Several towns are buying together, by public tender, a self-driving, battery-powered pavement sweeper. Their crews can no longer cover shopping streets and squares every day. The machine must work among pedestrians, follow house fronts, pass between bollards and pick up leaves, grit, drinks cans and half-litre bottles (65 × 215 mm). It also has to lay the dust with water.

Depot staff already handle standard wheeled bins, and litter must leave the machine in one. They have hand tools and a jack but no crane, so wearing items and batteries must be changed with these. Bids are ranked on price and on an acceptance test against the table.

| Need | Target or limit |
|---|---|
| Volume | 200 a year |
| Production cost | about €40,000 |
| Size in travelling order | 2.7 m long, 1.6 m wide, 1.9 m high |
| Swept width | at least 1.5 m |
| Empty mass | 525 kg |
| Litter | 100 kg, in an EN 840 bin of 120 litres: 480 mm wide, 550 mm deep, 872 mm high |
| Usable water | at least 40 litres |
| Work on one charge | 6 hours |
| Travel speed | at least 5 km/h |
| Slope, full | 10° |
| Step | 30 mm |
| Turning round | on a 4.5 m wide path |
| Touching an obstacle while driving forward | stands before a rigid part reaches it; pushes with at most 200 N |
| Weather | 0 to 40 °C, sun and rain |
| Existing charging dock | 51.2 V, 60 A; two contacts 100 mm apart, 1,082 mm above the floor, on a head 350 mm wide that stands out 300 mm |

**Design reasoning**

**What the street asks of the machine**

1. **Load case.** I expect about 596 kg empty, to be confirmed on the scales. With 100 kg of litter and 50 kg of water that is 746 kg. I size for a 12° ramp to keep a margin over the 10° asked. The pull is 746 × 9.81 × sin 12° = 1,520 N, plus about 110 N of rolling resistance. For a first sizing, each of three wheels carries a third, 2,440 N. The front one may carry more, which would eat into the steering's margin, so the axle loads must be weighed.

**Fitting bin, batteries and brushes into 2.7 m**

2. **Three wheels.** The parked brushes leave 2 × (440 − 285) = 310 mm between their tips. One steered 90 mm tyre fits there; a wide front axle would run through the brushes. At 45° of steering the bumper's corner needs a 4.7 m path. At 60° it needs 4.1 m, so I take 60°.

3. **Bin at the back, packs beside the air riser.** Two 51.2 V, 135 Ah packs hold 13.8 kWh. At a mean of 2 kW, 90% of that lasts 6.2 hours. Packs set end to end would add 520 mm to a 2.32 m machine and break the length limit.

4. **Upright drive motors.** The rear shaft ends stand 496 mm apart, just enough for the bin. In-line gearmotors would reach into its space, so right-angle gearboxes carry the motors upright beside it. Each rear wheel has its own drive, because at full lock the outer wheel runs almost five times as fast as the inner one.

**Sweeping wide, passing narrow**

5. **Swinging brushes.** Swung out 40°, the 570 mm brushes span 1.69 m; parked, 1.45 m. Fixed brushes at 1.55 m would meet both limits, but leave only 25 mm a side in a 1.6 m gap. Parked ones leave 75 mm.

6. **Bollards.** The worm gearbox rides on the swing post, held on its stop by a gas spring: 350 N × 69 mm = 24 N m. Sweeping takes 11 N m, so the arm folds only when it hits something. A switch then stops the robot.

7. **Suction, with the fan on the clean side.** Litter that passed through the fan would strike its blades. Instead, air drops the litter in the bin, then passes a leaf basket, a 3.7 m² filter and the fan. The nozzle's wings open to 760 mm, covering the 550 mm between the working brushes. Its raised mouth lets a bottle stand up into the 106 mm bore, where 0.24 m³/s gives 27 m/s. The steel walls end 60 mm above the paving, so a step meets rubber and 30° skids first.

8. **Lifting the bin.** It rolls in at floor level. One 150 mm actuator then raises it clear of the ground and presses its rim into a foam seal. The full bin hangs 254 mm behind the actuator; its weight alone loads the four guide blocks, in pairs 200 mm apart, with about 680 N each, and the seal's push adds to that.

**What each axis needs and gets**

| Axis | Needs | Drive gives |
|---|---|---|
| Rear wheel, 12° | 163 N m | 172, peak 300 |
| Steering at standstill | 2,440 N × 0.8 × 30 mm patch radius = 59 N m | 70 |
| Brush swing | 11 N m | 35 |
| Brush lift | 100 N × 0.22 m = 22 N m | 750 N × 82 mm = 61, rated 60 |
| Brush spin | 8 N m | 14 |
| Nozzle lift | about 50 N m | 750 N × 98 to 116 mm = 73 to 87, rated 75 |
| Bin lift | 135 kg with the cradle = 1,320 N, plus seal | 2,500 N |
| Fan | 1,360 W at 5,000 rpm = 2.6 N m | 3.8 |

9. **Load paths.** The rear wheel's middle lies between its two 6207 bearings, so its weight hardly levers the 42CrMo4 shaft. At 300 N m the key sees 21.4 kN over 3 × 62 mm, or 115 MPa. Steering peaks at 180 N m: 1,800 N on a 100 mm pitch radius, about 100 MPa at the C45 pinion's tooth root. The front 6204 bearings carry 1.2 kN each.

**Touching people gently**

10. **Sprung bumper.** It slides 50 mm against two springs, from 75 to 170 N. Near obstacles speed is held to 0.3 m/s: 15 mm pass in 50 ms of reaction and 13 mm in braking at 3.4 m/s². The robot stands in 28 mm.

11. **Seeing.** A lidar on a 110 mm pedestal tops out at 1.65 m; a 400 mm mast would break the height limit. Ten cameras, a depth camera and nine sonars cover the rest. The two stop buttons on the tail are out of reach from the front, so two more sit on the front pillars, 1 m up.

**Making 200 a year for €40,000**

- **Panels:** nine in 4 mm ABS, vacuum formed, routed and painted. Injection moulds this large can't be paid back at 200 a year. Forming gives no bosses, so bent steel stays are bonded inside the fixed panels, except the roof.
- **Side doors:** their skins float on 6 mm elastic beds. Sun that warms them by 40 K moves them 2.1 mm, a shear of 35%.
- **Hollow mouldings:** HDPE tank, PA6 sensor horns and camera housings, rotationally moulded with even walls.
- **Frame:** sawn S235 tube and laser-cut plate, welded and painted. Bumper hangers are reamed in line after welding.
- **Nozzle and hood:** laser-cut, bent 304, since wet grit would strip paint.
- **Shafts, hubs and housings:** turned, with ground bearing seats where needed; steering gears are hobbed.
- **Brush dishes:** spun aluminium.
- **Sweeping controller:** our own four-layer board.
- **Bought:** motors, gearboxes, actuators, packs, wheels, brushes, filter, impeller, sensors, drivers and safety relay.

**Cables and hoses**

The power box stands on the shelf over the left pack; the control box stands on another behind the mask. Runs follow the frame. Brush leads and spray hoses loop beside the swing posts, where movement is smallest. Steering stops at 63° protect the front brake's lead. The charge contacts share a steel bar behind the tail, which takes the dock's push into the frame.

**Assembly**

1. Weld and paint the chassis; fit rear axles, steering and front wheel.
2. Hang nozzle and brush arms; fit the pump.
3. Bolt on the upper frame; add shelves, riser, tank, exhaust duct, bin lift, boxes, fan and hood.
4. Lay the harness while the frame is open.
5. Hang nose, bumper, mask, tail, roof, horns and flanks.
6. Jack in the packs, roll in the bin, hang the doors, set their strikers and test the stop circuit.

**Service**

Brush halves slide out sideways with the robot on its wheels. Packs come down on a jack and leave sideways. The filter drops out below the hood, nozzle skirts let down 12 mm as they wear, and the tank has a 120 mm hand hole.

**Check against the brief**

- **Size:** met; about 2.32 × 1.45 × 1.65 m.
- **Swept width:** met by geometry, 1.69 m between the outer bristle tips; pick-up, bottles included, to be tested.
- **Mass:** missed; about 596 kg against 525. Leaving out one pack with its tray saves some 59 kg, still not enough, and halves the working time. Before bidding I must ask the towns whether 596 kg will do; if not, 71 kg has to come out of the frame and, at the same 13.8 kWh, the packs.
- **Litter and bin:** met for fit. The lift has 1,180 N left for the seal and the guides' friction; whether that squeezes the foam by the 6 mm drawn isn't shown, so its stiffness has to be specified and the lift tested with a full bin. EN 840 bins of 120 litres are usually rated for only about 50 kg of litter, so the bin itself must be cleared for 100 kg. Baffle and leaf basket hang about 130 mm into the raised bin, so it can't be filled to the rim.
- **Water:** met; of about 51 litres, 45 lie above the outlet.
- **Six hours:** to be tested; 6.2 hours rests on the 2 kW mean.
- **Speed:** met; 75 rpm on 400 mm tyres is 5.7 km/h.
- **Slope:** drive torque met; grip in the wet, with only the rear wheels driven, to be tested. On a 12° crest the skirt clears by 70 − 575 × tan 6° = 10 mm, with the nozzle raised.
- **Step:** to be tested. A rear wheel needs 257 N m of its 300 peak and a friction of 0.62, doubtful in the wet. So the controller takes steps at a slant, one rear wheel pushing while the other climbs; the friction that needs has to be worked out.
- **Turning:** met; 4.1 m.
- **Touch:** missed at the edges. Across the bumper's 1.19 m the stop and the 170 N spring force hold on level ground; ramp stops need testing. The front horns, about 1.2 m up, have no contact sensing, so they end 9 mm inside the bumper's width; 77 mm longer, they would stand 40 mm outside it. Their cameras sit 67 mm closer in for that, and the view needs testing. The working brushes stand outside the bumper, and their rigid blocks can meet an obstacle before the folding arm's switch stops the robot. Even parked, the blocks reach 6 mm past the bumper, and the arm can then fold only 1° further. Each brush arm needs a soft safety edge ahead of its blocks, with more give than the stopping distance; how to carry it clear of front wheel and bumper at every swing has to be worked out. The model that follows has no safety edges on brush arms or rear horns, and can't be released without them.
- **Weather:** to be tested.
- **Dock:** met for the contacts' position and current; a full charge takes about 4.5 hours. The water inlet and the key switch stand 12 and 7 mm further out than the contacts and would meet the head first, so they sit 205 mm off the middle, 13 mm clear of its sides. Fit to be tested, since the tail leans and stands further out below the contacts.
- **Cost:** not costed; parts, bought units and labour have to be priced and added up against the €40,000 before bidding. Formed panels, laser-cut steel and bought drives serve it.

Other weak spots: the rear horns, the same mouldings as the front ones, end only about 6 mm short of the rear safety edge's face, less than the 10 mm the robot needs to stand, and stand out beyond its ends, so reversing relies on sensors at that height. Someone behind a horn would never touch that edge, so each rear horn needs a safety edge of its own, deep enough for the robot to stop in; its shape round the slanted tip, its lead and the camera's view past it have to be worked out. Stability across a slope, a three-wheeler's weak side, still needs a tilt test; if the robot tips too early with the tank full and the bin empty, its worst load, the rear wheels must stand further apart.

design.py (build123d, millimetres) builds the pieces and their assembly, and ends with product, the parts list, where each made piece names the folder of its shop programs. Part 1 of 7:

FILE: design.py
"""Autonomous delivery vehicle"Bee Swarm" sidewalk sweeping robot, 1.2 m class.

x runs rearward from the front axle, y to the robot's right, z up from the floor.
Sizes of paired things are those of the right side.
"""

import math
from bisect import bisect
from collections import defaultdict
from functools import cache
from itertools import accumulate

from build123d import *


# ---------------------------------------------------------------- sizes: shell
# Waterlines: z at the front axle, rise per mm of length, nose x, tail x, half width, length of the nose's round and of the tail's, fullness of both.
BELOW_CREASE = [
    (10, 0.0, -325, 1715, 522, 480, 200, 2.3, 3.6),
    (150, 0.03, -388, 1750, 534, 490, 200, 2.3, 3.6),
    (250, 0.056, -418, 1742, 545, 500, 200, 2.3, 3.6),
    (340, 0.078, -430, 1716, 556, 500, 200, 2.3, 3.6),
    (420, 0.095, -427, 1694, 565, 500, 200, 2.3, 3.6),
]
ABOVE_CREASE = [
    BELOW_CREASE[-1],
    (530, 0.08, -394, 1680, 566, 500, 200, 2.35, 3.6),  # a shallow trough joins the lamps' scoops
    (640, 0.06, -382, 1677, 563, 500, 200, 2.35, 3.6),
    (760, 0.04, -340, 1672, 556, 515, 200, 2.35, 3.6),
    (900, 0.02, -266, 1656, 545, 540, 200, 2.35, 3.6),
    (1050, 0.0, -168, 1612, 528, 575, 200, 2.3, 3.6),
    (1130, 0.0, -116, 1578, 513, 610, 210, 2.2, 3.5),
    (1200, 0.0, -66, 1538, 492, 650, 220, 2.1, 3.4),
    (1260, 0.0, 10, 1490, 462, 660, 240, 2.1, 3.2),
    (1320, 0.0, 140, 1400, 405, 560, 270, 2.1, 2.8),
    (1380, 0.0, 335, 1215, 295, 400, 270, 2.1, 2.3),
    (1420, 0.0, 540, 1025, 175, 215, 175, 2.1, 2.1),
    (1435, 0.0, 680, 890, 95, 90, 90, 2.1, 2.1),
]
SKIRT_LINE = [(300, 0), (480, 115), (780, 172), (1150, 286), (1700, 470)]  # x, z: below it the skirt flares over the rear wheel
SKIRT_FLARE, SKIRT_BLEND = 9, 50
ROOF_Z = ABOVE_CREASE[-1][0]
WALL = 4
PANE = 3
GAP = 4  # between a door and its frame
SEAM = 3  # between fixed panels
LAP, DOOR_LAP, LAP_T = 11, GAP + 5, 1.5  # a rubber strip behind every seam reaches so far under each panel, and so far past a jamb
BOND = 0.15  # glue line
FLANK_Y = 432  # where the flanks meet mask, roof and tail
CHIN_Z, ARCH_Z, SKIRT_Z = 142, 222, 70
NOSE_Z, NOSE_CORNER_R, NOSE_END_X = 612, 40, -50
BROW_Z = 1128  # where the roof meets mask and tail
CHIN_LINE = [(195, CHIN_Z), (240, 154), (295, 196), (350, ARCH_Z)]  # y, z
ARCH_LINE = [(60, ARCH_Z), (160, 198), (280, 128), (410, 80), (555, SKIRT_Z)]  # x, z: over the brush
HEEL_LINE = [(1380, SKIRT_Z), (1500, 86), (1610, 110), (1700, 140), (1790, 220)]  # clears the foot of a 12 degree ramp
DOOR_ARCH = [(NOSE_END_X, 652), (0, 770), (82, 888), (206, 1008), (346, 1094), (505, 1151), (680, 1189), (900, 1214), (1070, 1222)]
DOOR_BACK = [(1132, 1150), (1139, 895), (1143, 523), (1140, 300), (1118, 150), (1110, 40)]
SKIRT_VENT = [(1170, 96), (1350, 156), (1435, 98)]
REAR_DOOR_W, REAR_DOOR_Z = 600, 1010
MASK_LEAN, PANE_LEAN, PANE_TOE = 32, 26, 38
SCREEN = [[(-322, 638), (0, 638)], [(322, 638), (298, 860)], [(250, 1090), (0, 1092)], [(-250, 1090), (-298, 860)]]  # y, z along each edge
SCREEN_R = 75
SCREEN_WINDOW_Z, SCREEN_WINDOW_W = (765, 965), 430
CORNER_PANE = [[(346, 690), (372, 655)], [(412, 634), (404, 830), (378, 1020)], [(342, 1108)], [(294, 1108), (326, 900)]]
SIGNAL = [[(331, 706)], [(344, 692), (324, 900)], [(292, 1108)], [(279, 1108), (311, 900)]]  # the light strip along the pane's inner edge
SIGNAL_LEAD, SIGNAL_LEAD_D = (330, 790), 8
LAMP_AT, LAMP_TOE, LAMP_D = (-258, 380, 512), 18, 72
SCOOP_R, SCOOP_ANGLE, SCOOP_FOOT, SCOOP_RIM, SEAT_RIM = 44, 41, 12, 16, 24
BUMPER_X, BUMPER_Y, BUMPER_Z, BUMPER_END_X, BUMPER_R, BUMPER_LEAD, BUMPER_D, BUMPER_WALL = -500, 575, 335, -328, 110, 65, 32, 2
STRUT_Y, STRUT_D, STRUT_SUNK, STRUT_SLEEVE, STRUT_HOLE = 162, 20, 9, (25, 2.5), 36
BUMPER_TRAVEL, STRUT_HANGER, STRUT_HANGER_X, STRUT_BUSH = 50, (40, 40, 3), -340, (20.3, 25, 32, 42, 2)
WIDE_BUSH_BORE = 22.2  # the left strut has 1.1 of play all round, which takes up the errors of welding
BUMPER_SPRING, BUMPER_SPRING_L, COLLAR = (2.5, 32, 16, 170), 130, (40, 15)  # wire, outside, coils, free length: the two press with 75 N, and 170 N pushed home
STEM_D, STEM_HOLE = 20, 20.5  # M20 x 1.5 stem of lamps, cameras and sensors
SWITCH_STEM_D, SWITCH_HOLE, SWITCHES = 22, 22.5, ("Stop button", "Main switch", "Reset button", "Brake release")  # IEC 60947-5-1
LEAD_HOLE = 24  # in steel behind a panel: the lead touches only the panel's smaller hole
# A horn's rows: distance along it, width, bottom, top, corner radius.
HORN_ROWS = [(-80, 176, -62, 52, 42), (20, 158, -56, 52, 38), (120, 138, -50, 55, 32), (220, 128, -68, 58, 28), (320, 122, -76, 60, 26), (428, 100, -70, 62, 26)]
HORN_CHIN, HORN_CHIN_ANGLE = (232, -78), 27  # the slanted face that carries the camera
HORN_WALL, HORN_LEAN, HORN_EDGE = 5, 45, 8
HORN_ROOTS = [((63, 296, 1194), 134), ((1456, 341, 1248), 19)]  # root's middle and heading: front, rear
HORN_SCREWS, HORN_LEAD_AT = [(x, y) for x in (-50, 50) for y in (-48, 16)], (0, -42)  # across the seat and up it
HORN_PLATE, HORN_PLATE_AT, HORN_ARM, HORN_ARM_SEAM = (120, 88, 6), (0, -18), (40, 10), (-26, 25)
HORN_TIP, HORN_CAMERA_AT = 350, 80  # along the horn, which ends within the bumper's width; along the slanted face
HORN_STANDOFF, HORN_PAD_T, ROOF_HOLE = (12, 8), 6, 18  # a horn stands on four spacers on its plate, and the roof floats round them on a foam pad
BROW_AT, BROW_SIZE, BROW_EDGE, BROW_RIM, BROW_SUNK = (-150, 0, 1188), (296, 84), 6, 10, 0.5
BROW_CAMERAS = (-95, 0, 95)
POD_AT, POD_REACH, POD_EDGE = (688, 440, 1262), 138, 9
POD_ROWS = [(-20, 170, 96, -10), (POD_REACH, 124, 72, -4)]  # outward: length, height, lift
BROW_BACK_X, BROW_BACK_R, POD_BACK_Y = -30, 400, 446  # the mouldings end in a step, not in a feather edge
BROW_SCREWS, POD_SCREWS, HOUSING_HOLE, HOUSING_LEAD_D = (-128, -48, 48, 128), (56, 1264), 7, 22
PANEL_HOLLOW = 0.25  # of the curved panel under a housing screw's wide washer
LIDAR_X, PEDESTAL_D, PEDESTAL_H, PEDESTAL_SHOULDER = 785, 124, 110, 8
ANTENNA_X = 325
DOOR_SONARS = [(345, 1030), (872, 1160), (1030, 1147)]  # x, z
DOOR_LOCK, DOOR_PULL = (-8, 484), (25, 40, 80, 11)  # the crescent that a finger opens it by: ahead of the lock, radius, angle, width
MASK_CAMERA_Z = 680
FRONT_STOP = (90, 1000)  # x, z: a stop button on each front pillar
BROW_ROWS = [(0, 0, 0, 0), (55, 22, 22, 0), (130, 34, 36, 5), (230, 34, 44, 10)]  # back from its face: wider, higher, lifted
TAIL_FOOT_Z, REAR_VENT_Z, REAR_LOCK = 135, 300, (254, 520)
REAR_EDGE, REAR_EDGE_LEAD, REAR_SONAR = (580, 60, 50), (-200, 200), (0, 430)  # edge: length, depth, height; y, z of its lead
DOCK_Z, DOCK_FACE, DOCK_T, DOCK_SCREWS_X, DOCK_BEDS = 1082, (350, 30), 4, (1497, 1527), (-100, 0, 100)  # face: width, height over the contacts
GRILLE_Y, GRILLE_SLOT, GRILLE_PITCH, GRILLE_SLOTS = 364, (88, 11), 17, 12
TAIL_FITTINGS = {  # y, z
    "Stop button": [(-330, 1070), (330, 1070)],
    "Reset button": [(245, DOCK_Z)],
    "Brake release": [(-245, DOCK_Z)],
    "Charge contact": [(-50, DOCK_Z), (50, DOCK_Z)],
    "Main switch": [(-205, DOCK_Z)],  # this and the inlet stand clear of the dock's head, which is 350 wide
    "Water inlet": [(205, DOCK_Z)],
    "Tail lamp": [(-368, 510), (368, 510)],
    "Sonar": [(-368, 330), (368, 330)],
}

# ---------------------------------------------------------------- sizes: small parts
CLEAR = {3: 3.4, 4: 4.5, 5: 5.5, 6: 6.6, 8: 9, 10: 11, 12: 13}
RIVET_NUT_D = 9  # M6
WASHER = (22, 2)  # captive on an M6 screw; it covers a hole that is wide for setting
ACCESS_D = 17  # lets the head of an M10 screw into a tube
TIGHT, SLIP = 0.012, 0.012  # ground bearing seats: m5 and M6 under a ring that turns against its load, g5 and G6 under one that doesn't
BONDED = 0.03  # a sliding seat that is filled with bearing retainer
BORED_TIGHT, BUSH_TIGHT, PLUG_TIGHT = 0.05, 0.06, 0.08  # a bored seat in aluminium; bought bushes and plugs
PIN_D, PIN_PLAY, SLOT_PLAY = 10, 0.06, 0.3
LUG_T, LUG_GAP, LUG_REACH, LUG_W = 6, 21, 27, 32  # the fork round an actuator's eye
MOTOR_SHAFT_D, MOTOR_KEY = 20, (6, 12.8)  # DIN 6885: key's width, keyway's floor from the axis
SHAFT_SUNK = 29.9  # how far a motor's shaft is drawn into its case
LEAD_IN = 0.6
ROOT_GAP = 0.1  # of a weld
FAR = 2000  # beyond everything

# ---------------------------------------------------------------- sizes: chassis and upper frame
RAIL = (40, 60, 3)  # width, height, wall
RAIL_X, RAIL_Y, RAIL_Z = (-150, 1345), 400, 450
RAIL_TOP, RAIL_BOTTOM, RAIL_INSIDE = RAIL_Z + RAIL[1] / 2, RAIL_Z - RAIL[1] / 2, RAIL_Y - RAIL[0] / 2
DECK_MEMBER_X, FRONT_MEMBER_X, REAR_MEMBER_X, LOW_MEMBER_AT = 130, 320, 900, (945, 200)
DECK_X, DECK_W, DECK_T = (-362, 142), 520, 8
DECK_TOP = RAIL_TOP + DECK_T
POST = (30, 30, 2)
FRONT_POST_X, MID_POST_X, REAR_POST_X = 270, 900, 1290
PAD, FOOT_T, FOOT_PITCH = (100, 32, 10), 6, 70
POST_Z = RAIL_TOP + PAD[2] + FOOT_T
SHELF_RAIL_Z, NOSE_RAIL_Z, MAST_Z, TOP_RAIL_Z, FRONT_BAR_Z, REAR_BAR_Z = 605, 735, 930, 1025, 1115, 1270
NOSE_RAIL_X, BROW_RAIL_X, BROW_RAIL_Y, TAIL_RAIL_X, INNER_RAIL_Y = -100, 0, 150, 1540, 370
BOW_HALF, BOW_SLOPE, LIDAR_PLATE = 110, 30, (110, 10)
BOW_Z = ROOF_Z - WALL - LIDAR_PLATE[1] - POST[0] / 2
BOW_KNEE_Z = BOW_Z - (RAIL_Y - BOW_HALF) * math.tan(math.radians(BOW_SLOPE))
PEDESTAL_SCREWS = [(x, y) for x in (-37, 37) for y in (-37, 37)]
LIDAR_LEAD_X, LIDAR_PCD = -28, 60
STAY_T, STAY_W, STAY_PAD, STAY_HOLE, BED, BED_GAP = 3, 36, 42, 11, (32, 28, 2.3), 1.7
# A stay is screwed to the frame and bonded to a panel: its screw's place, the way its head looks, about the way it reaches, the side its pad turns to.
STAYS = {
    "Nose stay": ((-305, 100, DECK_TOP), (0, 0, 1), (-1, 0, 0), 1),
    "Cheek stay": ((-100, RAIL_Y, RAIL_TOP), (0, 0, 1), (0, 1, 0), 1),
    "Lower mask stay": ((-168, 270, NOSE_RAIL_Z + 19), (0, 0, 1), (-1, 0, 0), -1),
    "Upper mask stay": ((20, BROW_RAIL_Y, FRONT_BAR_Z - 15), (0, 0, -1), (-1, 0, 0), 1),
    "Pillar stay": ((-78, RAIL_Y, NOSE_RAIL_Z - 15), (0, 0, -1), (0, 1, 0), 1),
    "Arch stay": ((LIDAR_X - 15, RAIL_Y, 1200), (-1, 0, 0), (0, 1, 0.5), 1),
    "Upper flank stay": ((REAR_POST_X + 15, RAIL_Y, 940), (1, 0, 0), (0, 1, 0), 1),
    "Lower flank stay": ((REAR_POST_X + 15, RAIL_Y, 526), (1, 0, 0), (0, 1, 0), 1),
    "Upper tail stay": ((TAIL_RAIL_X - 20, INNER_RAIL_Y, TOP_RAIL_Z - 15), (0, 0, -1), (1, 0, 0), 1),
    "Lower tail stay": ((TAIL_RAIL_X + 60, INNER_RAIL_Y, SHELF_RAIL_Z + 15), (0, 0, 1), (1, 0, 0), 1),
    "Door striker": ((14, RAIL_Y, RAIL_BOTTOM), (0, 0, -1), (0, 1, 0), -1),
}
HINGE_DEPTH, HINGE_SETBACK, GOOSENECK_R, GOOSENECK_T, GOOSENECK_START = 45, 72, (98, 124), 8, -72
SIDE_HINGES_Z, REAR_HINGES_Z, TAIL_POST_X = (610, 880), (725, 930), 1470
TAIL_LEG_X, REAR_STOP, REAR_STOP_Z, REAR_STOP_PITCH, REAR_STOP_BED = 1600, (50, 5, 26), 208, 24, 26  # stop: height, sheet, reach behind the door; its bed lies so far beside the jamb
DOOR_PAD, DOOR_PAD_AT, DOOR_OPENS, DOOR_STOP_AT, DOOR_STOP_D = (100, 90), 138, 90, 30, 13
RIB_T, RIB_SLOT, DOOR_RAIL_DEPTH, STILE_DEPTH = 5, 5.3, 40, 20  # the flat bars of a side door's frame; a rail bears 310 N m
DOOR_BED_GAP, BOND_TAB = 6, (36, 32, 2)  # a side door's skin floats on thick beds: 40 K move it 2.1 mm at the farthest, a shear of 35%
PROP_EYES, PROP_EYE_T, PROP_EAR, PROP_TUBE, PROP_ROD = ((265, 18), (745, 75)), 7, 120, (22, 19, 400), 10  # a door's gas strut: eyes on door and frame, from the lower hinge; tube: outside, bore, end
DOOR_RAILS = {"Lower": 1170, "Upper": 1070}  # their length from the hinge
DOOR_STILES = {"Rear": (230, (-490, 540)), "Front": (760, (-480, 470))}  # from the hinge, and their ends below and above the lower one
DOOR_SWITCH, DOOR_SWITCH_Z, DOOR_SWITCH_AT = (36, 28, 13), 590, 28  # its middle and its tag's lie so far from the door's gap

# ---------------------------------------------------------------- sizes: wheels and steering
FRONT_TYRE, REAR_TYRE, RIM_D = (320, 90), (400, 100), 204
TREAD_NOTCHES, TREAD_NOTCH = 24, (56, 9, 30)  # on each shoulder, about its corner
WHEELBASE, TRACK = 1150, 880
WHEEL_PCD, WHEEL_PILOT, WHEEL_DISC, HUB_FLANGE = 100, 60, 5, (125, 14)  # four M12
FORK_GAP, FORK_T, CROWN, CROWN_Z = 112, 10, (110, 144, 12), 420
MODULE, GEAR_TEETH, PINION_TEETH, GEAR_T, PINION_T, BACKLASH = 2.5, 80, 20, 22, 25, 0.15
PINION_Y = MODULE * (GEAR_TEETH + PINION_TEETH) / 2
STEERING_RANGE, STEERING_OVERRUN = 60, 3  # each way: the controller's range, and on to the stop
STEERING_STOP, STEERING_STOP_Y, STOP_SCREW = (30, 24), -75, (10, 16)  # block under the deck: length, height; screws in the gear: thread, length
SPINDLE_D, SPINDLE_PCD, SPINDLE_FLANGE = 40, 76, (100, 16)
HEAD_BEARING, HEAD_BEARINGS_Z = (40, 68, 19), (482, 561)  # 32008
HEAD_Z, HEAD_D, HEAD_SPIGOT, HEAD_FLANGE, HEAD_PCD, CAP_PCD, CAP_T, SUPPORT_T = (472, 600), 90, 85, (130, 12), 110, 79, 8, 2.5
ENCODER_PCD, ENCODER_PILOT, ENCODER_GAP = 50, (22, 3), 1
SERVO_PILOT, SERVO_PCD = 70, 104
GUARD_Y, GUARD_Z, GUARD_T, GUARD_EYES = (-115, 172), 427, 2, (184, 34)
GUARD_SCREWS = [(x, y) for x in (-70, 70) for y in (GUARD_Y[0] - 13, GUARD_Y[1] + 13)]
DRIVE_PLATE = [(920, 470), (920, 420), (870, 420), (870, 160), (1060, 112), (1240, 112), (1335, 400), (1335, 470)]  # x, z
DRIVE_PLATE_T, DRIVE_SPIGOT, DRIVE_PILOT, DRIVE_FLANGE, DRIVE_PCD = 10, 90, 4, (158, 12), 140
AXLE_BEARING, AXLE_BEARINGS_AT = (35, 72, 17), (0, 54)  # 6207, from the drive plate's outer face
HALF_SHAFT_D, HALF_SHAFT_END, HALF_SHAFT_FACE, HALF_SHAFT_KEY = 28, -132, 90, (8, 7, 70, -65)  # key: width, height, length, place
FRONT_BEARING, FRONT_HUB_L = (20, 47, 14), 96  # 6204
BRAKE_DRUM, BRAKE_PLATE_T, BRAKE_ANCHORS = (160, 170, 34, 4), 4, [(-18, 60), (18, 60)]  # drum: bore, outside, depth, web; anchors from the axle

# ---------------------------------------------------------------- sizes: brushes
BRUSH_AT, BRUSH_TIP_R, BRUSH_PLATE_R, BRUSH_Z = (5, 440), 285, 160, (35, 185)
SWING_AT, SWING_RANGE, LIFT_RANGE = (-270, 200), 45, (-21, 1)
WORK_SWING, BRUSH_TILT = 40, 3  # swung out to work, a brush leans forward, so that its front half sweeps
TOUCH_DOWN = -5  # the lift at which the tips meet the ground; lowered further, the bristles bend and the arm floats
BRUSH_REACH = (BRUSH_AT[0] - SWING_AT[0], BRUSH_AT[1] - SWING_AT[1])
SWING_BUSH, SWING_HOUSING, SWING_PCD, SWING_KEY = (30.1, 34, 42, 26, 2), (50, 104, 86, 12), 70, (6, 6, 40, 523)
SWING_PILOT, SWING_END_PLAY, SWING_BOX_H = DECK_T + 3, 0.8, 70
TORQUE_ARM, TORQUE_ARM_T, TORQUE_STOP_AT, ANCHOR_D = (75, 22), 6, 52, 8  # lever: length, width
ANCHOR_GROOVE = (5.5, 5)  # for a spring's hook: neck, width
BREAKAWAY_SPRING = (22, 290, 8)  # barrel, its end from the eye, rod: an arm gives way at 24 N m, and is folded in at 28
EYE_STUD = (13, 13)  # its hexagon: across flats, height
BRUSH_SWITCH, BRUSH_SWITCH_AT, BRUSH_SWITCH_SCREWS = (30, 16, 10), (80, 20.5), [(-10, 0), (10, 0)]  # along and beside the torque arm
# The relief spring leaves 43 N of the head's 100 on new bristles, and 41 N on worn ones: at a friction of 0.7 that is 8 N m on the brush and 11 on its post.
RELIEF_SPRING, RELIEF_EYES, RELIEF_ANCHOR_H = (2.5, 24, 42, 130), ((-24, 153), (165, 3)), 17  # eyes on mast and link, from the lift's hinge
ARM_Z, ARM_T, HINGE_AT, HINGE_BLOCK, HINGE_BUSH = 197, 8, (40, 60), (30, 88), (16, 18, 24, 17, 1)
HINGE_Z, CHEEK_T, CHEEK_GAP, CHEEK_W = 235, LUG_T, 91, 46
BRUSH_LINK_L, TIE_W, LIFT_EYE, BRUSH_FLOAT = 220, 24, (100, 24), 36
KNUCKLE_Z, KNUCKLE_T, KNUCKLE_TAIL, KNUCKLE_OVERRUN, LIFT_ANCHOR_Z = 260, 10, (90, 28), 1, 400
TIE_Z = KNUCKLE_Z + KNUCKLE_T + LUG_REACH
BRUSH_MOTOR, BRUSH_MOTOR_PCD, JET_AT = (120, 66), 96, (-135, -128)
ARM_OUTLINE = [(-45, -242), (35, -242), (40, -30), (-50, -25), (-155, -108), (-160, -148), (-45, -148)]  # from the brush's axis
BRUSH_FLANGE, BRUSH_FLANGE_PCD, DISH_BORE = (80, 14, 3), 60, 36  # flange: across, sunk in its case, proud of it
DISH_T, DISH_R, DISH_PCD, BRUSH_SPLIT = 3, (78, 108, 150), 264, 1

# ---------------------------------------------------------------- sizes: suction, bin and water
NOZZLE_X, NOZZLE_TOP, NOZZLE_ROOF_T, NOZZLE_WALL = 600, 125, 3, (32, 4)  # wall: height, sheet; landed, it ends 60 over the paving, so that a step of 50 meets only rubber
NOZZLE_TIP, NOZZLE_THROAT, TUNNEL_L = (-290, 380), (60, 60), 128  # x, y from the spigot: the wings lead the litter into a tunnel under it
MOUTH_X, MOUTH_H = -180, 46  # the tunnel's roof rises to the spigot, so that a bottle of 65 x 215 can stand up into it
NOZZLE_CLEAR, SKIRT_T, SKIRT_H, SKIRT_WEAR, STRIP, WING_L = 30, 6, 91, 12, (18, 2), 382
SKIRT_SCREW_Z, SKIRT_SCREWS = NOZZLE_TOP - NOZZLE_ROOF_T - NOZZLE_WALL[0] + STRIP[0] / 2, {"Rear": (-30, 30), "Tunnel": (-30, 30), "Side": (-150, -50, 50, 150)}
LINK_L, LINK_W, LINK_Y, LINKS_Z, LINK_RISE, YOKE_BAR_AT = 380, 40, 103.5, (200, 280), 2, 100
NOZZLE_RANGE, NOZZLE_LANDS = (-12, 7.5), -4.5  # from 49 under the wheels' plane to 79 over it; at work the actuator is run right out, and the nozzle rides on its rollers
HANGER_Y, NOZZLE_ANCHOR, NOZZLE_FLOAT = LINK_Y + LUG_T + 0.5, (385, 532), 32
FLOAT_EYE = 15 + NOZZLE_FLOAT
ROLLER_AT, ROLLER_D = (775, HANGER_Y - (LUG_GAP + LUG_T) / 2, 70), 80
SKID_CLEAR, SKID_ANGLE = 12, 30  # the rollers' forks are skids, which lift the nozzle onto a step
DUCT_D, DUCT_WALL, SPIGOT_D, SPIGOT_L, RISER_Z, RISER_FLANGE, STUB_L = 130, 2, 110, 255, (325, 700), 170, 83
BIN_X, BIN_RIM, BIN_TOP, BIN_FOOT, BIN_H, BIN_LIP = 1215, (490, 480), (450, 440), (370, 360), 872, 30  # EN 840, 120 litres
BIN_STROKE, BIN_SEAL_T, BIN_FLOOR_X, BIN_FLOOR_T, CRADLE_LEG_W, BIN_STOP = 150, 20, (1020, 1300), 4, 70, (120, 38)
BIN_LIFT = BIN_STROKE + BIN_FLOOR_T  # lowered, the cradle's floor lies on the ground
GUIDE_Y, GUIDE_D, CARRIAGE_X, CARRIAGE_Z, CARRIAGE_HALF, CARRIAGE_T = 95, 25, 926, (632, 908), 226, 8
BLOCK, BLOCKS_Z, BLOCK_SCREWS, BIN_LUG_Z = (76, 67), (670, 870), (54, 50), 880
GUIDE_PIN, GUIDE_END_PLAY, BLOCK_FLOAT = (12, 16, 18, 9), 5, 2  # shoulder screw: shoulder and its length, head and its height
HOOD_Z, HOOD, HOOD_PLATE = TOP_RAIL_Z + POST[0] / 2, (480, 470, 205, 1.5), (510, 764, 3)
HOOD_SCREWS_X, PARTITION_Y, INLET_Y, SEAL_T = (-200, 0, 200), -40, -137, 10
FILTER, FILTER_Y, FILTER_SCREWS, FILTER_FLANGE = (380, 220, 145), 85, (404, 160), (424, 244, 4)
FILTER_GASKET_T, FILTER_DROP, MOUNT_D, MOUNT_L, GLAND_AT, BIN_SENSOR_X = 6, 4, 11, 12, (-150, 170), 160
BASKET, BASKET_Y, BASKET_RIM_T, BASKET_SLOT, BASKET_PITCH, BASKET_MARGIN = (380, 200, 125, 1.5), -10, 2, 8, 12, 16
BAFFLE, BAFFLE_Y, SHAKER_SOCKET = (410, 145, 2), -46, (16, 22)
FAN_Y, FAN_Z, FAN_X, FAN_W, FAN_T = 110, 1150, 803, 79, 3
SCROLL_R, SCROLL_STEP, SCROLL_TONGUE, SCROLL_FOOT = (155, 185), 10, 52, -200
FAN_SPACERS = [(221, 55), (-70, 178), (-150, 85), (-150, -82), (0, -170), (230, -185), (230, -77)]
FAN_RIB, FAN_RIB_PITCH, FAN_RIB_ENDS = (5, 22), 154, {"Level": (-138, 212), "Upright": (-185, 150)}  # they put the first mode of the motor's plate at 120 Hz, against 83 Hz of running
FAN_FEET, FAN_EAR, FAN_MOTOR_PCD, SILENCER_SCREWS = (-90, 60), (-15, BOW_Z - FAN_Z), 160, (130, 180)
IMPELLER_D, IMPELLER_EYE, BLADES, BLADE, BLADE_AT, BLADE_LEAN = 280, 130, 8, (88, 60), 100, 45
HUB_L, HUB_D, HUB_NECK = 38, 40, 8
FAN_OUTLET, SILENCER_AT = (120, 80, 2), 155
SILENCER_HEAD, SILENCER_Y, SILENCER_Z, SILENCER_T = (792, 912, 195), (250, INNER_RAIL_Y - POST[0] / 2), (694, 903), 1.5  # head: front, back, inner side
SILENCER_KNEE, SILENCER_TURN, SILENCER_POST_Z, LINING_X, OUTLET_RIM, OUTLET_GAP, OUTLET_SEAL_T = 1495, 22, (770, 860), (925, 1440), 9, 15, 25
TANK, TANK_AT, TANK_WALL, TANK_R, TANK_GROOVE, STRAP_Y, STRAP_W, STRAP_T = (430, 288, 460), (560, 236), 5, 35, 6, 75, 30, 3
PUMP_AT, TANK_SENSOR_H = (20, -190), 20
OVERFLOW_BORE, OVERFLOW_HOLE, OVERFLOW_ELBOW, OVERFLOW_Y = 19, 25, (24, 40), 433  # a full tank stays under 0.01 bar; elbow: height, reach
DRAIN_Y, DRAIN_BORE, DRAIN_HOSE, DRAIN_ELBOW, DRAIN_WAY, DRAIN_LUG, DRAIN_COCK_Z, HAND_HOLE = 20, 12, 16, (18, 32), (50, 90), (44, 28, 3), 469, 120  # lug: width, reach, sheet

# ---------------------------------------------------------------- sizes: electrics
BATTERY, BATTERY_Y, BATTERY_Z, BATTERY_SCREWS, TRAY_T, TRAY_SCREWS, TRAY_PIN = (520, 240, 275), 245, 300, (460, 170), 3, (-80, 80), (8, 14)
SHELF_X, SHELF_T, SHELF_SCREWS, SHELF_BARS_X = (290, 868), 2, (340, 580, 820), (440, 730)
SHELF_TOP = SHELF_RAIL_Z + POST[0] / 2 + SHELF_T
NOSE_SHELF_T, NOSE_SHELF_SCREWS = 4, (-40, 200)
NOSE_SHELF_TOP = NOSE_RAIL_Z + POST[0] / 2 + NOSE_SHELF_T
BOX, BOX_PILLARS, BOX_PLATE_T, BOX_ENTRY = (460, 280, 125, 2), (416, 236), 5, (220, 60, 72)  # entry: width, height, level
LID_Z, LID_GASKET = BOX[2] + 2, (10, 3)  # gasket: width, thickness
BOX_VENT, BOX_VENT_AT, BOX_FAN_H = 80, (150, 60), 28
POWER_BOX_AT, CONTROL_BOX_AT = (570, -240), (90, 0)
# Bought modules: length, width, height, places in their box, grams.
POWER_MODULES = {
    "Traction driver": ("dual servo driver 48 V 2 x 100 A, CAN, safe torque off, safe speed, torque and direction, three brake outputs", (150, 100, 42), [(110, 60)], 1400),
    "Fan driver": ("brushless driver 48 V 60 A, CAN", (100, 70, 40), [(130, -70)], 600),
    "Steering driver": ("servo driver 48 V 30 A, CAN", (80, 60, 36), [(-140, 100)], 400),
    "Brush driver": ("dual brushless driver 48 V 2 x 15 A, CAN", (80, 60, 36), [(-140, 30)], 400),
    "Converter": ("DC-DC converter 48 V to 24 V 720 W with enable input and three fused outputs", (80, 60, 40), [(-140, -40)], 700),
    "Main fuse": ("busbar fuse holder 80 V with fuses of 160 A, 80 A and 25 A", (80, 52, 30), [(-140, -100)], 280),
    "Contactor": ("two-pole contactor 48 V 250 A with precharge and mirror contact, coil 24 V", (72, 56, 48), [(-30, -90), (-30, -20)], 450),
    "Fuse block": ("busbar fuse holder 80 V with fuses of 100 A, 60 A, 30 A and 25 A", (76, 90, 30), [(-30, 70)], 330),
    "Charge diode": ("ideal diode module 80 V 80 A", (26, 56, 40), [(40, -90)], 120),
}
CONTROL_MODULES = {
    "Computer": ("fanless autonomy computer 24 V 60 W, 12 camera inputs", (170, 130, 44), [(90, 60)], 2200),
    "Router": ("5G router with Ethernet switch 24 V 10 W", (80, 70, 32), [(140, -70)], 400),
    "Navigation unit": ("RTK satellite receiver with inertial unit 24 V 4 W", (60, 60, 28), [(30, -70)], 250),
    "Safety relay": ("configurable two-channel safety relay 24 V with monitored reset and contactor feedback", (160, 56, 30), [(-110, -90)], 450),
}
DECK_WAY, SHELF_WAY, NOSE_SHELF_WAY, WAY_R = (90, 200), (70, 110), (220, 90), 25  # cable ways
DECK_WAY_AT, SHELF_WAY_AT, NOSE_SHELF_WAY_AT = (-215, 0), (365, 0), (CONTROL_BOX_AT[0], 315)
MODULE_EAR, SOCKET_PITCH = 9, 20
BOARD, BOARD_AT, BOARD_SCREWS, BOARD_LIFT = (160, 170, 1.6), (-120, 40), [(x, y) for x in (-75, 0, 75) for y in (-80, 80)], 10
BRIDGES = ["right swing", "right lift", "nozzle", "left lift", "left swing"]
SWITCHED, STANDBY_SWITCHED = ["pump", "shaker"], ["head lamps", "tail lamps", "left signal", "right signal", "sounder", "fans"]
BUS_BRANCHES = ["left sonars", "drivers", "tail sonars", "levels", "right sonars"]
BOARD_ROWS = [(BRIDGES, -60, 70), (SWITCHED, -60, 40), (BUS_BRANCHES, -40, -30), (STANDBY_SWITCHED, -50, -70)]
BOARD_SOCKETS = {name: (x + SOCKET_PITCH * k, y) for row, x, y in BOARD_ROWS for k, name in enumerate(row)}
BOARD_SOCKETS |= {"bin": (50, 70), "stop loop": (-70, -6), "supply": (-70, -32), "computer": (70, 0)}
DISPLAY, DISPLAY_LEAN, DISPLAY_FOOT_X, DISPLAY_UP = (450, 220, 24), 62, -232, 140
CHIN_CAMERA, CHIN_CAMERA_AT, CHIN_T, CHIN_SCREWS, SOUNDER_UP = (140, 34, 30), (-368, 113), 5, [(-312, -40), (-312, 40)], 105
BATTERY_X, BATTERY_SOCKET, BATTERY_BUS_Y = (FRONT_MEMBER_X + REAR_MEMBER_X) / 2, 6, 60

LIME, BLACK, FRAME, ZINC = "#c9dc06 paint", "#0b0c0e paint", "#2a2c2f paint", "zinc steel"
STEEL, STAINLESS, SHEET_ALLOY, BAR_ALLOY = "mild steel S235", "stainless steel 304", "aluminium 5052-H32", "aluminium 6061-T6"


# ---------------------------------------------------------------- the list of pieces, and common features
PIECES, MAKERS, SYMMETRY = {}, {}, {}
UP = (Align.CENTER, Align.CENTER, Align.MIN)


def listed(entry, symmetry="x", name=None):
    """Enters a make_ function in the list of pieces; symmetry is the own axis across which the piece is its own mirror image."""

    def enter(maker):
        title = name or maker.__name__[5:].replace("_", " ").capitalize()
        PIECES[title] = entry if "bought" in entry else {"folder": title.lower().replace(" ", "_"), **entry}
        MAKERS[title], SYMMETRY[title] = cache(maker), symmetry
        return MAKERS[title]

    return enter


def made(material, finish, symmetry="x", name=None, **more):
    return listed({"material": material, "finish": finish, **more}, symmetry, name)


def bought(what, finish, grams, symmetry="x", name=None, **more):
    return listed({"bought": what, "finish": finish, "grams": grams, **more}, symmetry, name)


def threads(d, points, start, end, male=False, pitch=None):
    pitch = pitch or {3: 0.5, 4: 0.7, 5: 0.8, 6: 1, 8: 1.25, 10: 1.5, 12: 1.75}[d]
    return [{"male": male, "d": d, "pitch": pitch, "from": [x, y, start], "to": [x, y, end]} for x, y in points]


def bolt_circle(pcd, count, start=0, at=(0, 0)):
    turns = [math.radians(start + 360 * k / count) for k in range(count)]
    return [(at[0] + pcd / 2 * math.cos(t), at[1] + pcd / 2 * math.sin(t)) for t in turns]


def corners(length, width, at=(0, 0)):
    return [(at[0] + x * length / 2, at[1] + y * width / 2) for x in (-1, 1) for y in (-1, 1)]


def about(size, middle=0):
    return middle - size / 2, middle + size / 2


CENTRE = [(0, 0)]


def block(x, y, z, mode=Mode.ADD):
    with Locations((sum(x) / 2, sum(y) / 2, sum(z) / 2)):
        Box(x[1] - x[0], y[1] - y[0], z[1] - z[0], mode=mode)


def boss(d, z, points=CENTRE, mode=Mode.ADD):
    with Locations(*[(x, y, z[0]) for x, y in points]):
        Cylinder(d / 2, z[1] - z[0], align=UP, mode=mode)


def drill(d, points=CENTRE, z=(-FAR, FAR)):
    if points:
        boss(d, z, points, Mode.SUBTRACT)


def cross_drill(d, at, along, depth=FAR):
    with Locations(Plane(at, z_dir=along)):
        Cylinder(d / 2, depth, mode=Mode.SUBTRACT)


def slab(length, width, z, corner=6, at=(0, 0), mode=Mode.ADD):
    with BuildSketch(Plane.XY.offset(z[0]), mode=Mode.PRIVATE) as outline, Locations(at):
        RectangleRounded(length, width, corner) if corner else Rectangle(length, width)
    extrude(outline.sketch, amount=z[1] - z[0], mode=mode)


def plate(points, t, radii=0):
    """A flat plate about z = 0, with one radius for all corners or one for each."""
    with BuildSketch(mode=Mode.PRIVATE) as outline:
        Polygon(*points, align=None)
        for point, radius in zip(points, radii if isinstance(radii, tuple) else [radii] * len(points)):
            if radius:
                fillet(outline.vertices().sort_by_distance((*point, 0))[0], radius)
    extrude(outline.sketch, amount=t / 2, both=True)


def lug(base, eye, t, hole=PIN_D, r=LUG_W / 2 - 2):
    """A plate that stands on y = 0 between the two x of base, and narrows to a round eye."""
    tangents = []
    for x, turn in zip(base, (-1, 1)):
        way = math.atan2(-eye[1], x - eye[0]) + turn * math.acos(r / math.dist((x, 0), eye))
        tangents.append((eye[0] + r * math.cos(way), eye[1] + r * math.sin(way)))
    with BuildSketch(mode=Mode.PRIVATE) as outline:
        with BuildLine():
            sides = Polyline(tangents[0], (base[0], 0), (base[1], 0), tangents[1])
            TangentArc(tangents[1], tangents[0], tangent=sides % 1)
        make_face()
    extrude(outline.sketch, amount=t / 2, both=True)
    drill(hole, [eye])


def turned(outside, inside=(), lead_in=LEAD_IN):
    """A piece turned about z from steps (diameter, from, to), with a chamfer on every outer corner."""
    points = [(d / 2, z) for d, *ends in outside for z in ends]
    points += [(d / 2, z) for d, *ends in inside or [(0, outside[0][1], outside[-1][2])] for z in ends][::-1]
    with BuildSketch(Plane.XZ, mode=Mode.PRIVATE) as profile:
        Polygon(*points, align=None)
        for a, b, c in zip(points[-1:] + points, points, points[1:] + points[:1]):
            outer = (b[0] - a[0]) * (c[1] - b[1]) > (b[1] - a[1]) * (c[0] - b[0])
            if lead_in and b[0] and outer and min(math.dist(a, b), math.dist(b, c)) > 2.2 * lead_in:
                chamfer(profile.vertices().sort_by_distance((*b, 0))[0], lead_in)
    revolve(profile.sketch, Axis.Z)


def folded_section(points, t, plane=Plane.XZ, radius=None):
    """The section of bent sheet whose one face runs through the points; the metal lies to their left."""
    line, radii = [Vector(*p) for p in points], radius if isinstance(radius, tuple) else [radius or t] * len(points)
    ways = [(b - a).normalized() for a, b in zip(line, line[1:])]
    lefts = [Vector(-w.Y, w.X) for w in ways]
    other = [p + (a + b) * (t / (1 + a.dot(b))) for p, a, b in zip(line, lefts[:1] + lefts, lefts + lefts[-1:])]
    with BuildSketch(plane, mode=Mode.PRIVATE) as outline:
        Polygon(*line, *other[::-1], align=None)
        for p, q, a, b, inner in zip(line[1:], other[1:], ways, ways[1:], radii):
            for corner, r in zip((p, q), (inner + t, inner) if a.cross(b).Z > 0 else (inner, inner + t)):
                fillet(outline.vertices().sort_by_distance(corner)[0], r)
    return outline.sketch


def folded(points, t, width, plane=Plane.XZ):
    extrude(folded_section(points, t, plane), amount=width / 2, both=True)


def pan(length, width, height, t):
    """A tray folded up on four sides."""
    relief, gap = 2.5 * t, 0.3  # the corners are then welded shut, but are drawn as they leave the brake
    for span, other, plane in ((length, width, Plane.XZ), (width, length, Plane.YZ)):
        folded([(-span / 2, height), (-span / 2, 0), (span / 2, 0), (span / 2, height)], t, other - 2 * relief, plane)
    for s in (-1, 1):
        block(about(t, s * (length - t) / 2), about(width - 2 * (t + gap)), (relief + t, height))
        block(about(length - 2 * (t + gap)), about(t, s * (width - t) / 2), (relief + t, height))


def tube(size, ends, top=(), bottom=(), mitres=(0, 0)):
    """Rectangular tube along x, with holes for rivet nuts in its top and bottom walls."""
    (w, h, t), (start, end) = size, ends
    with BuildSketch(Plane.YZ.offset(start - w), mode=Mode.PRIVATE) as outline:
        RectangleRounded(w, h, 2 * t)
        RectangleRounded(w - 2 * t, h - 2 * t, t, mode=Mode.SUBTRACT)
    extrude(outline.sketch, amount=end - start + 2 * w)
    for x, mitre, keep in zip(ends, mitres, (Keep.TOP, Keep.BOTTOM)):
        split(bisect_by=Plane((x, 0, 0), z_dir=Vector(1, 0, 0).rotate(Axis.Z, -mitre)), keep=keep)
    drill(RIVET_NUT_D, [(x, 0) for x in top], (0, h))
    drill(RIVET_NUT_D, [(x, 0) for x in bottom], (-h, 0))


def keyway(width, floor):
    block((0, floor), about(width), (-FAR, FAR), Mode.SUBTRACT)


def key_seat(d, width, height, length, at):
    """A closed seat for a DIN 6885 key, on the +x side of a shaft along z."""
    with BuildSketch(Plane.YZ.offset(d / 2 - (height + 1) / 2), mode=Mode.PRIVATE) as slot, Locations((0, at)):
        SlotOverall(length, width, rotation=90)
    extrude(slot.sketch, amount=height, mode=Mode.SUBTRACT)


def gear_teeth(teeth, width):
    """A spur gear with 20 degree involute flanks and one tooth on +x."""
    pitch, angle = MODULE * teeth / 2, math.radians(20)
    base, root, tip = pitch * math.cos(angle), pitch - 1.25 * MODULE, pitch + MODULE
    involute = lambda a: math.tan(a) - a
    half = lambda r: (math.pi * MODULE / 2 - BACKLASH) / (2 * pitch) + involute(angle) - involute(math.acos(min(base / r, 1)))
    radii = [max(base, root) + (tip - max(base, root)) * f for f in (0, 0.15, 0.4, 0.7, 1)]
    at = lambda r, k, side: Vector(r, 0).rotate(Axis.Z, 360 * k / teeth + side * math.degrees(half(r)))
    edges = []
    for k in range(teeth):
        edges += [Edge.make_spline([at(r, k, side) for r in radii]) for side in (-1, 1)]
        edges += [Edge.make_line(at(tip, k, -1), at(tip, k, 1)), Edge.make_line(at(root, k, 1), at(root, k + 1, -1))]
        edges += [Edge.make_line(at(root, k, side), at(base, k, side)) for side in (-1, 1) if root < base]
    extrude(Face(Wire(edges)), amount=width, dir=(0, 0, 1))


def frame(origin, z=(0, 0, 1), x=None):
    """A place from its origin and the ways of its own z and x."""
    return Plane(origin, x or ((0, 1, 0) if abs(Vector(z).X) > 0.9 else (1, 0, 0)), z).location


def stay_at(name, axis):
    return STAYS[name][0]["xyz".index(axis)]


# ---------------------------------------------------------------- the skin and its panels
SIDE_VIEW = Plane.XZ
FRONT_VIEW = Plane.YZ
MASK_VIEW = Plane((300, 0, 900), (0, 1, 0), Vector(1, 0, 0).rotate(Axis.Y, MASK_LEAN))  # these two look inward, against the pull
PANE_VIEW = Plane((100, 100, 800), Vector(0, 1, 0).rotate(Axis.Z, -PANE_TOE), Vector(1, 0, 0).rotate(Axis.Y, PANE_LEAN).rotate(Axis.Z, -PANE_TOE))


def blend(rows, count):
    """Waterlines at even steps on smooth curves through the given ones."""
    steps = [math.hypot(b[0] - a[0], b[4] - a[4]) for a, b in zip(rows, rows[1:])]
    rates = [[(v - u) / h for u, v in zip(a, b)] for a, b, h in zip(rows, rows[1:], steps)]
    inner = [[(p * k + q * h) / (h + k) for p, q in zip(a, b)] for a, b, h, k in zip(rates, rates[1:], steps, steps[1:])]
    slopes, run, out = [rates[0], *inner, rates[-1]], [0, *accumulate(steps)], []
    for i in range(count):
        s = run[-1] * i / (count - 1)
        k = min(bisect(run, s), len(steps)) - 1
        t, h = (s - run[k]) / steps[k], steps[k]
        weights = ((1 + 2 * t) * (1 - t) ** 2, t * t * (3 - 2 * t), t * (1 - t) ** 2 * h, t * t * (t - 1) * h)
        out.append([sum(w * v for w, v in zip(weights, column)) for column in zip(rows[k], rows[k + 1], slopes[k], slopes[k + 1])])
    return out


def quarter(fullness, count):
    """A quarter of a unit superellipse."""
    ways = [(math.cos(math.pi / 2 * k / count), math.sin(math.pi / 2 * k / count)) for k in range(count + 1)]
    return [(c / (r := (c**fullness + s**fullness) ** (1 / fullness)), s / r) for c, s in ways]


def flare(x, z):
    """How far the skirt stands out at this place."""
    k = min(max(bisect([p[0] for p in SKIRT_LINE], x), 1), len(SKIRT_LINE) - 1)
    (x0, z0), (x1, z1) = SKIRT_LINE[k - 1 : k + 1]
    t = min(max((z0 + (z1 - z0) * (x - x0) / (x1 - x0) - z) / SKIRT_BLEND, 0), 1)
    return SKIRT_FLARE * t * t * (3 - 2 * t)


def waterline(z, rise, nose, tail, half, nose_round, tail_round, nose_full, tail_full):
    """The points of one waterline, all round from the nose."""
    front = [(nose + nose_round * (1 - c), s) for c, s in quarter(nose_full, 8)]
    back = [(tail - tail_round * (1 - c), s) for c, s in quarter(tail_full, 8)][::-1]
    side = [(front[-1][0] + (back[0][0] - front[-1][0]) * k / 8, 1) for k in range(1, 8)]
    right = [Vector(x, s * (half + flare(x, z + rise * x)), z + rise * x) for x, s in front + side + back]
    return right + [Vector(p.X, -p.Y, p.Z) for p in right[-2:0:-1]]


@cache
def hull(out):
    """The smooth body, grown by `out` along its normals: two lofts that meet in the side crease."""
    low, high = blend(BELOW_CREASE, 24), blend(ABOVE_CREASE, 24)
    rings = [waterline(*row) for row in low + high[1:]]
    wires = []
    for i, ring in enumerate(rings):
        under, over, n = rings[max(i - 1, 0)], rings[min(i + 1, len(rings) - 1)], len(ring)
        unit = lambda v: v.normalized() if v.length else v
        along = [unit(unit(ring[(j + 1) % n] - ring[j]) + unit(ring[j] - ring[j - 1])) for j in range(n)]
        points = [p + (unit(b - p) + unit(p - a)).cross(t).normalized() * out for p, a, b, t in zip(ring, under, over, along)]
        if ring is under or ring is over:
            points = [Vector(p.X, p.Y, ring[0].Z + (out if ring is over else -out)) for p in points]
        spans = [[j % n for j in range(a, b + 1)] for a, b in ((-8, 8), (8, 16), (16, 32), (32, 40))]
        ends = lambda s: [along[s[0]] * (points[s[1]] - points[s[0]]).length, along[s[-1]] * (points[s[-1]] - points[s[-2]]).length]
        wires.append(Wire([Edge.make_spline([points[j] for j in s], ends(s), parameters=list(range(len(s))), scale=False) for s in spans]))
    lofts = [Solid.make_loft(wires[: len(low)]), Solid.make_loft(wires[len(low) - 1 :])]
    sides = [f for part in lofts for f in part.faces() if f.geom_type != GeomType.PLANE]
    return Solid(Shell([*sides, Face(wires[0]), Face(wires[-1])]))


def twin(plane):
    """The same plane on the robot's other side."""
    flip = lambda v: Vector(v.X, -v.Y, v.Z)
    return Plane(flip(plane.origin), -flip(plane.x_dir), flip(plane.z_dir))


def on_skin(start, way, out=0.0):
    """The tangent plane, facing outward, where a ray from inside leaves the hull."""
    hits = [(p, n) for p, n in hull(out).find_intersection_points(Axis(start, way)) if (p - Vector(start)).dot(Vector(way)) > 0]
    point, normal = hits[0]
    return Plane(point, Vector(0, 0, 1).cross(normal), normal)


LAMP_SEAT = Plane(LAMP_AT, (0, 0, 1), Vector(-1, 0, 0).rotate(Axis.Z, -LAMP_TOE))
HORN_ROOT = Plane((0, 0, 0), (0, 1, 0), Vector(1, 0, 0).rotate(Axis.Y, -HORN_LEAN))
HORN_FACE = Plane((HORN_CHIN[0], 0, HORN_CHIN[1]), Vector(1, 0, 0).rotate(Axis.Y, -HORN_CHIN_ANGLE), Vector(0, 0, -1).rotate(Axis.Y, -HORN_CHIN_ANGLE))
HORN_PLACES = [Location((x, side * y, z), (0, 0, side * heading)) for (x, y, z), heading in HORN_ROOTS for side in (1, -1)]
HORN_SEATS = [Plane(place * HORN_ROOT.location) for place in HORN_PLACES]


def scoop(out):
    """The hollow round the right lamp: a cone along the robot with a floor that looks a little outward."""
    angle, depth = math.radians(SCOOP_ANGLE), 200
    apex = Vector(LAMP_AT) + Vector(SCOOP_R / math.tan(angle) - out / math.sin(angle), 12, 0)
    with BuildPart() as hollow:
        with Locations(Plane(apex, (0, 1, 0), (-1, 0, 0))):
            Cone(0, depth * math.tan(angle), depth, align=UP)
        split(bisect_by=LAMP_SEAT.offset(out))
        fillet(hollow.faces().filter_by(LAMP_SEAT).edges(), SCOOP_FOOT - out)
    return hollow.part


@cache
def skin(out):
    """The hull with its lamp scoops and the four flat seats of the horns."""
    with BuildPart() as body:
        add(hull(out))
        add([scoop(out), scoop(out).mirror(Plane.XZ)], mode=Mode.SUBTRACT)
        fillet(body.faces().filter_by(GeomType.CONE).edges().sort_by(SortBy.LENGTH)[-2:], SCOOP_RIM + out)
        with Locations(*[seat.offset(out) for seat in HORN_SEATS]):
            Box(800, 800, 100, align=UP, mode=Mode.SUBTRACT)
        fillet([edge for seat in HORN_SEATS for edge in body.faces().filter_by(seat).edges()], SEAT_RIM + out)
    return body.part.solid()


@cache
def shell():
    return skin(0) - skin(-WALL)


@cache
def glazing():
    return hull(BOND + PANE) - hull(BOND)

def door_outline(grow):
    arch, back = Spline(DOOR_ARCH), Spline(DOOR_BACK)
    lines = [arch, Spline(arch @ 1, back @ 0, tangents=(arch % 1, back % 0)), back]
    with BuildSketch(SIDE_VIEW) as outline:
        with BuildLine():
            edges = [Spline([line @ (k / 24) + (line % (k / 24)).rotate(Axis.Z, 90) * grow for k in range(25)]) for line in lines]
            Polyline(edges[-1] @ 1, ((edges[0] @ 0).X, DOOR_BACK[-1][1]), edges[0] @ 0)
        make_face()
    return outline.sketch


def side_outline():
    """All that lies above the lower edge of the robot's side."""
    with BuildSketch(SIDE_VIEW) as outline:
        with BuildLine():
            arch = Spline(ARCH_LINE, tangents=((1, 0), (1, 0)))
            heel = Spline(HEEL_LINE, tangents=((1, 0), (1, 2)))
            Line(arch @ 1, heel @ 0)
            Polyline(heel @ 1, (HEEL_LINE[-1][0], ROOF_Z), (-FAR / 4, ROOF_Z), (-FAR / 4, ARCH_Z), arch @ 0)
        make_face()
    return outline.sketch


def seen_in(view, points, side=1):
    """Where points (y, z) on the robot's front lie in a slanted view."""
    return [tuple(view.to_local_coords(on_skin((600, side * y, z), (-1, 0, 0)).origin))[:2] for y, z in points]


def rear_door_outline(grow):
    with BuildSketch(FRONT_VIEW.offset(FAR)) as outline:
        RectangleRounded(REAR_DOOR_W + 2 * grow, 2 * (REAR_DOOR_Z + grow), 50 + grow)
    return outline.sketch


def keep_within(x=(-FAR, FAR), y=(-FAR, FAR), z=(-FAR, FAR)):
    block(x, y, z, mode=Mode.INTERSECT)


def pierce(seats, d):
    """Holes square to a panel."""
    with Locations(*seats):
        Cylinder(d / 2, 20, mode=Mode.SUBTRACT)


def pierce_for_horns(seats):
    pierce([seat.location * Pos(*HORN_LEAD_AT) for seat in seats], STEM_HOLE)
    pierce([seat.location * Pos(x, y) for seat in seats for x, y in HORN_SCREWS], ROOF_HOLE)


@cache
def seat_on_side(x, z):
    return on_skin((x, 0, z), (0, 1, 0))


@cache
def seat_on_tail(y, z):
    return on_skin((1000, y, z), (1, 0, 0))


def mask_camera_seat():
    return on_skin((0, 0, MASK_CAMERA_Z), (-1, 0, 0))


def antenna_seat():
    return on_skin((ANTENNA_X, 0, 1000), (0, 0, 1))


@cache
def seat_on_front(y, z):
    return on_skin((600, y, z), (-1, 0, 0))


def brow_seats(spots):
    return [seat_on_front(y, BROW_AT[2]) for y in spots]


def pod_lead_seat():
    return seat_on_side(POD_AT[0], POD_AT[2])


def pod_screw_seats():
    return [seat_on_side(x, POD_SCREWS[1]) for x in about(POD_SCREWS[0], POD_AT[0])]


@made("ABS", LIME)
def make_nose():
    top = NOSE_Z + NOSE_CORNER_R
    with BuildPart() as nose:
        add(shell())
        with BuildSketch(FRONT_VIEW.offset(NOSE_END_X)):
            with BuildLine():
                chin = Spline(CHIN_LINE, tangents=((1, 0), (1, 0)))
                Polyline(chin @ 1, (FAR / 2, ARCH_Z), (FAR / 2, top), (0, top), (0, CHIN_Z), chin @ 0)
            make_face()
            mirror(about=Plane.YZ)
        extrude(amount=-FAR, dir=(1, 0, 0), mode=Mode.INTERSECT)
        with BuildSketch(FRONT_VIEW), Locations((0, NOSE_Z)):
            RectangleRounded(2 * FLANK_Y, FAR / 2, NOSE_CORNER_R - 2, align=(Align.CENTER, Align.MIN))
        extrude(amount=-FAR, mode=Mode.SUBTRACT)
        pierce([LAMP_SEAT, twin(LAMP_SEAT)], STEM_HOLE)
        for y in about(2 * STRUT_Y):
            cross_drill(STRUT_HOLE, (0, y, BUMPER_Z), (1, 0, 0))
    return nose.part


@made("ABS", BLACK)
def make_mask():
    edge, r = FLANK_Y - SEAM, NOSE_CORNER_R - 2
    foot = [(y, NOSE_Z + WALL) for y in (0, 100, 200, 280, 340, FLANK_Y - r)]
    corner = [(FLANK_Y - r + (r - SEAM) * math.sin(t), NOSE_Z + WALL + r * (1 - math.cos(t))) for t in (0, 0.4, 0.8, 1.2, math.pi / 2)]
    with BuildPart() as mask:
        add(shell())
        with BuildSketch(MASK_VIEW):
            with BuildLine():
                low = Spline(seen_in(MASK_VIEW, foot[:0:-1], -1) + seen_in(MASK_VIEW, foot))
                top = Spline(seen_in(MASK_VIEW, [(edge * math.sin(k * math.pi / 16), BROW_Z - 1) for k in range(-8, 9)]))
                for side, end in ((1, 1), (-1, 0)):
                    Line(Spline(seen_in(MASK_VIEW, corner, side)) @ 1, top @ end)
            make_face()
            low, high = (z for _, z in seen_in(MASK_VIEW, [(0, z) for z in SCREEN_WINDOW_Z]))
            with Locations((0, (low + high) / 2)):
                RectangleRounded(SCREEN_WINDOW_W, high - low, 15, mode=Mode.SUBTRACT)
        extrude(amount=-FAR, mode=Mode.INTERSECT)
        pierce([mask_camera_seat()], STEM_HOLE)
        pierce([seat_on_front(side * SIGNAL_LEAD[0], SIGNAL_LEAD[1]) for side in (1, -1)], SIGNAL_LEAD_D)
    return mask.part


def glazed(view, outline_points, radius):
    """A pane that is bonded on the mask."""
    with BuildPart() as pane:
        add(glazing())
        with BuildSketch(view) as outline:
            with BuildLine():
                for run, following in zip(outline_points, outline_points[1:] + outline_points[:1]):
                    Spline(seen_in(view, [*run, following[0]]))
            make_face()
            fillet(outline.vertices(), radius)
        extrude(amount=FAR, dir=-view.z_dir, mode=Mode.INTERSECT)
    return pane.part


@made("PC", "#14191c plastic")
def make_screen():
    with BuildPart() as screen:
        add(glazed(MASK_VIEW, SCREEN, SCREEN_R))
        pierce([mask_camera_seat()], STEM_HOLE)
    return screen.part


@made("PC", "#30363c plastic")
def make_right_corner_pane():
    return glazed(PANE_VIEW, CORNER_PANE, 12)


@made("PC", "#30363c plastic")
def make_left_corner_pane():
    return mirror(make_right_corner_pane(), Plane.XZ)


SIGNAL_STRIP = "flexible amber LED signal strip 24 V 5 W in a silicone sleeve, self-adhesive, lead on the {}"


@bought(SIGNAL_STRIP.format("right"), "#6f747a plastic", 40, material="silicone")
def make_right_signal():
    return glazed(PANE_VIEW, SIGNAL, 4)


@bought(SIGNAL_STRIP.format("left"), "#6f747a plastic", 40, material="silicone")
def make_left_signal():
    return mirror(make_right_signal(), Plane.XZ)


@made("ABS", BLACK)
def make_roof():
    with BuildPart() as roof:
        add(shell())
        keep_within(y=(SEAM - FLANK_Y, FLANK_Y - SEAM), z=(BROW_Z + SEAM, FAR))
        pierce_for_horns(HORN_SEATS)
        pierce([antenna_seat(), Pos(LIDAR_X + LIDAR_LEAD_X, 0, ROOF_Z)], STEM_HOLE)
        pierce(brow_seats(BROW_CAMERAS), STEM_HOLE)  # leads
        pierce(brow_seats(BROW_SCREWS), HOUSING_HOLE)
        pierce([Pos(LIDAR_X + x, y, ROOF_Z) for x, y in PEDESTAL_SCREWS], CLEAR[6])
    return roof.part


@made("ABS", LIME)
def make_right_flank():
    with BuildPart() as flank:
        add(shell())
        keep_within(y=(FLANK_Y, FAR))
        extrude(side_outline(), amount=FAR, dir=(0, 1, 0), mode=Mode.INTERSECT)
        extrude(door_outline(0), amount=FAR, dir=(0, 1, 0), mode=Mode.SUBTRACT)
        block((-FAR, 100), (0, FAR), (0, NOSE_Z + NOSE_CORNER_R + 0.5), mode=Mode.SUBTRACT)
        with BuildSketch(SIDE_VIEW) as vent:
            Polygon(*SKIRT_VENT[::-1], align=None)
            fillet(vent.vertices(), 6)
        extrude(amount=FAR, dir=(0, 1, 0), mode=Mode.SUBTRACT)
        pierce([seat_on_side(*FRONT_STOP)], SWITCH_HOLE)
        pierce([pod_lead_seat()], STEM_HOLE)  # the pod's lead
        pierce(pod_screw_seats(), HOUSING_HOLE)
    return flank.part


@made("ABS", LIME)
def make_left_flank():
    return mirror(make_right_flank(), Plane.XZ)


@made("ABS", LIME)
def make_right_door():
    with BuildPart() as door:
        add(shell())
        extrude(door_outline(-GAP), amount=FAR, dir=(0, 1, 0), mode=Mode.INTERSECT)
        extrude(side_outline(), amount=FAR, dir=(0, 1, 0), mode=Mode.INTERSECT)
        with BuildSketch(SIDE_VIEW):
            ahead, r, angle, width = DOOR_PULL
            SlotArc(CenterArc((DOOR_LOCK[0] - ahead + r, DOOR_LOCK[1]), r, 180 - angle / 2, angle, mode=Mode.PRIVATE), width)
        extrude(amount=FAR, dir=(0, 1, 0), mode=Mode.SUBTRACT)
        pierce([seat_on_side(*at) for at in (*DOOR_SONARS, DOOR_LOCK)], STEM_HOLE)
    return door.part


@made("ABS", LIME)
def make_left_door():
    return mirror(make_right_door(), Plane.XZ)


@made("ABS", LIME)
def make_tail():
    with BuildPart() as tail:
        add(shell())
        keep_within((1000, FAR), (SEAM - FLANK_Y, FLANK_Y - SEAM), (TAIL_FOOT_Z, BROW_Z))
        extrude(rear_door_outline(0), amount=-FAR / 2, mode=Mode.SUBTRACT)
        with BuildSketch(FRONT_VIEW.offset(FAR)):  # the fan blows out on the right; the left grille airs the body
            with Locations((-GRILLE_Y, SILENCER_LEVEL), (GRILLE_Y, SILENCER_LEVEL)), GridLocations(1, GRILLE_PITCH, 1, GRILLE_SLOTS):
                SlotOverall(*GRILLE_SLOT)
        extrude(amount=-FAR / 2, mode=Mode.SUBTRACT)
        for piece, spots in TAIL_FITTINGS.items():
            pierce([seat_on_tail(*at) for at in spots], SWITCH_HOLE if piece in SWITCHES else STEM_HOLE)
    return tail.part


@made("ABS", LIME)
def make_rear_door():
    with BuildPart() as door:
        add(shell())
        extrude(rear_door_outline(-GAP), amount=-FAR / 2, mode=Mode.INTERSECT)
        keep_within(z=(TAIL_FOOT_Z, FAR))
        with BuildSketch(FRONT_VIEW.offset(FAR)):
            with Locations((0, REAR_VENT_Z)), GridLocations(190, 28, 2, 5):
                SlotOverall(160, 11)
        extrude(amount=-FAR / 2, mode=Mode.SUBTRACT)
        pierce([seat_on_tail(*REAR_LOCK), seat_on_tail(*REAR_SONAR)], STEM_HOLE)
        pierce([seat_on_tail(*REAR_EDGE_LEAD)], SIGNAL_LEAD_D)
    return door.part


@cache
def lap_layer():
    return skin(-WALL) - skin(-WALL - LAP_T)
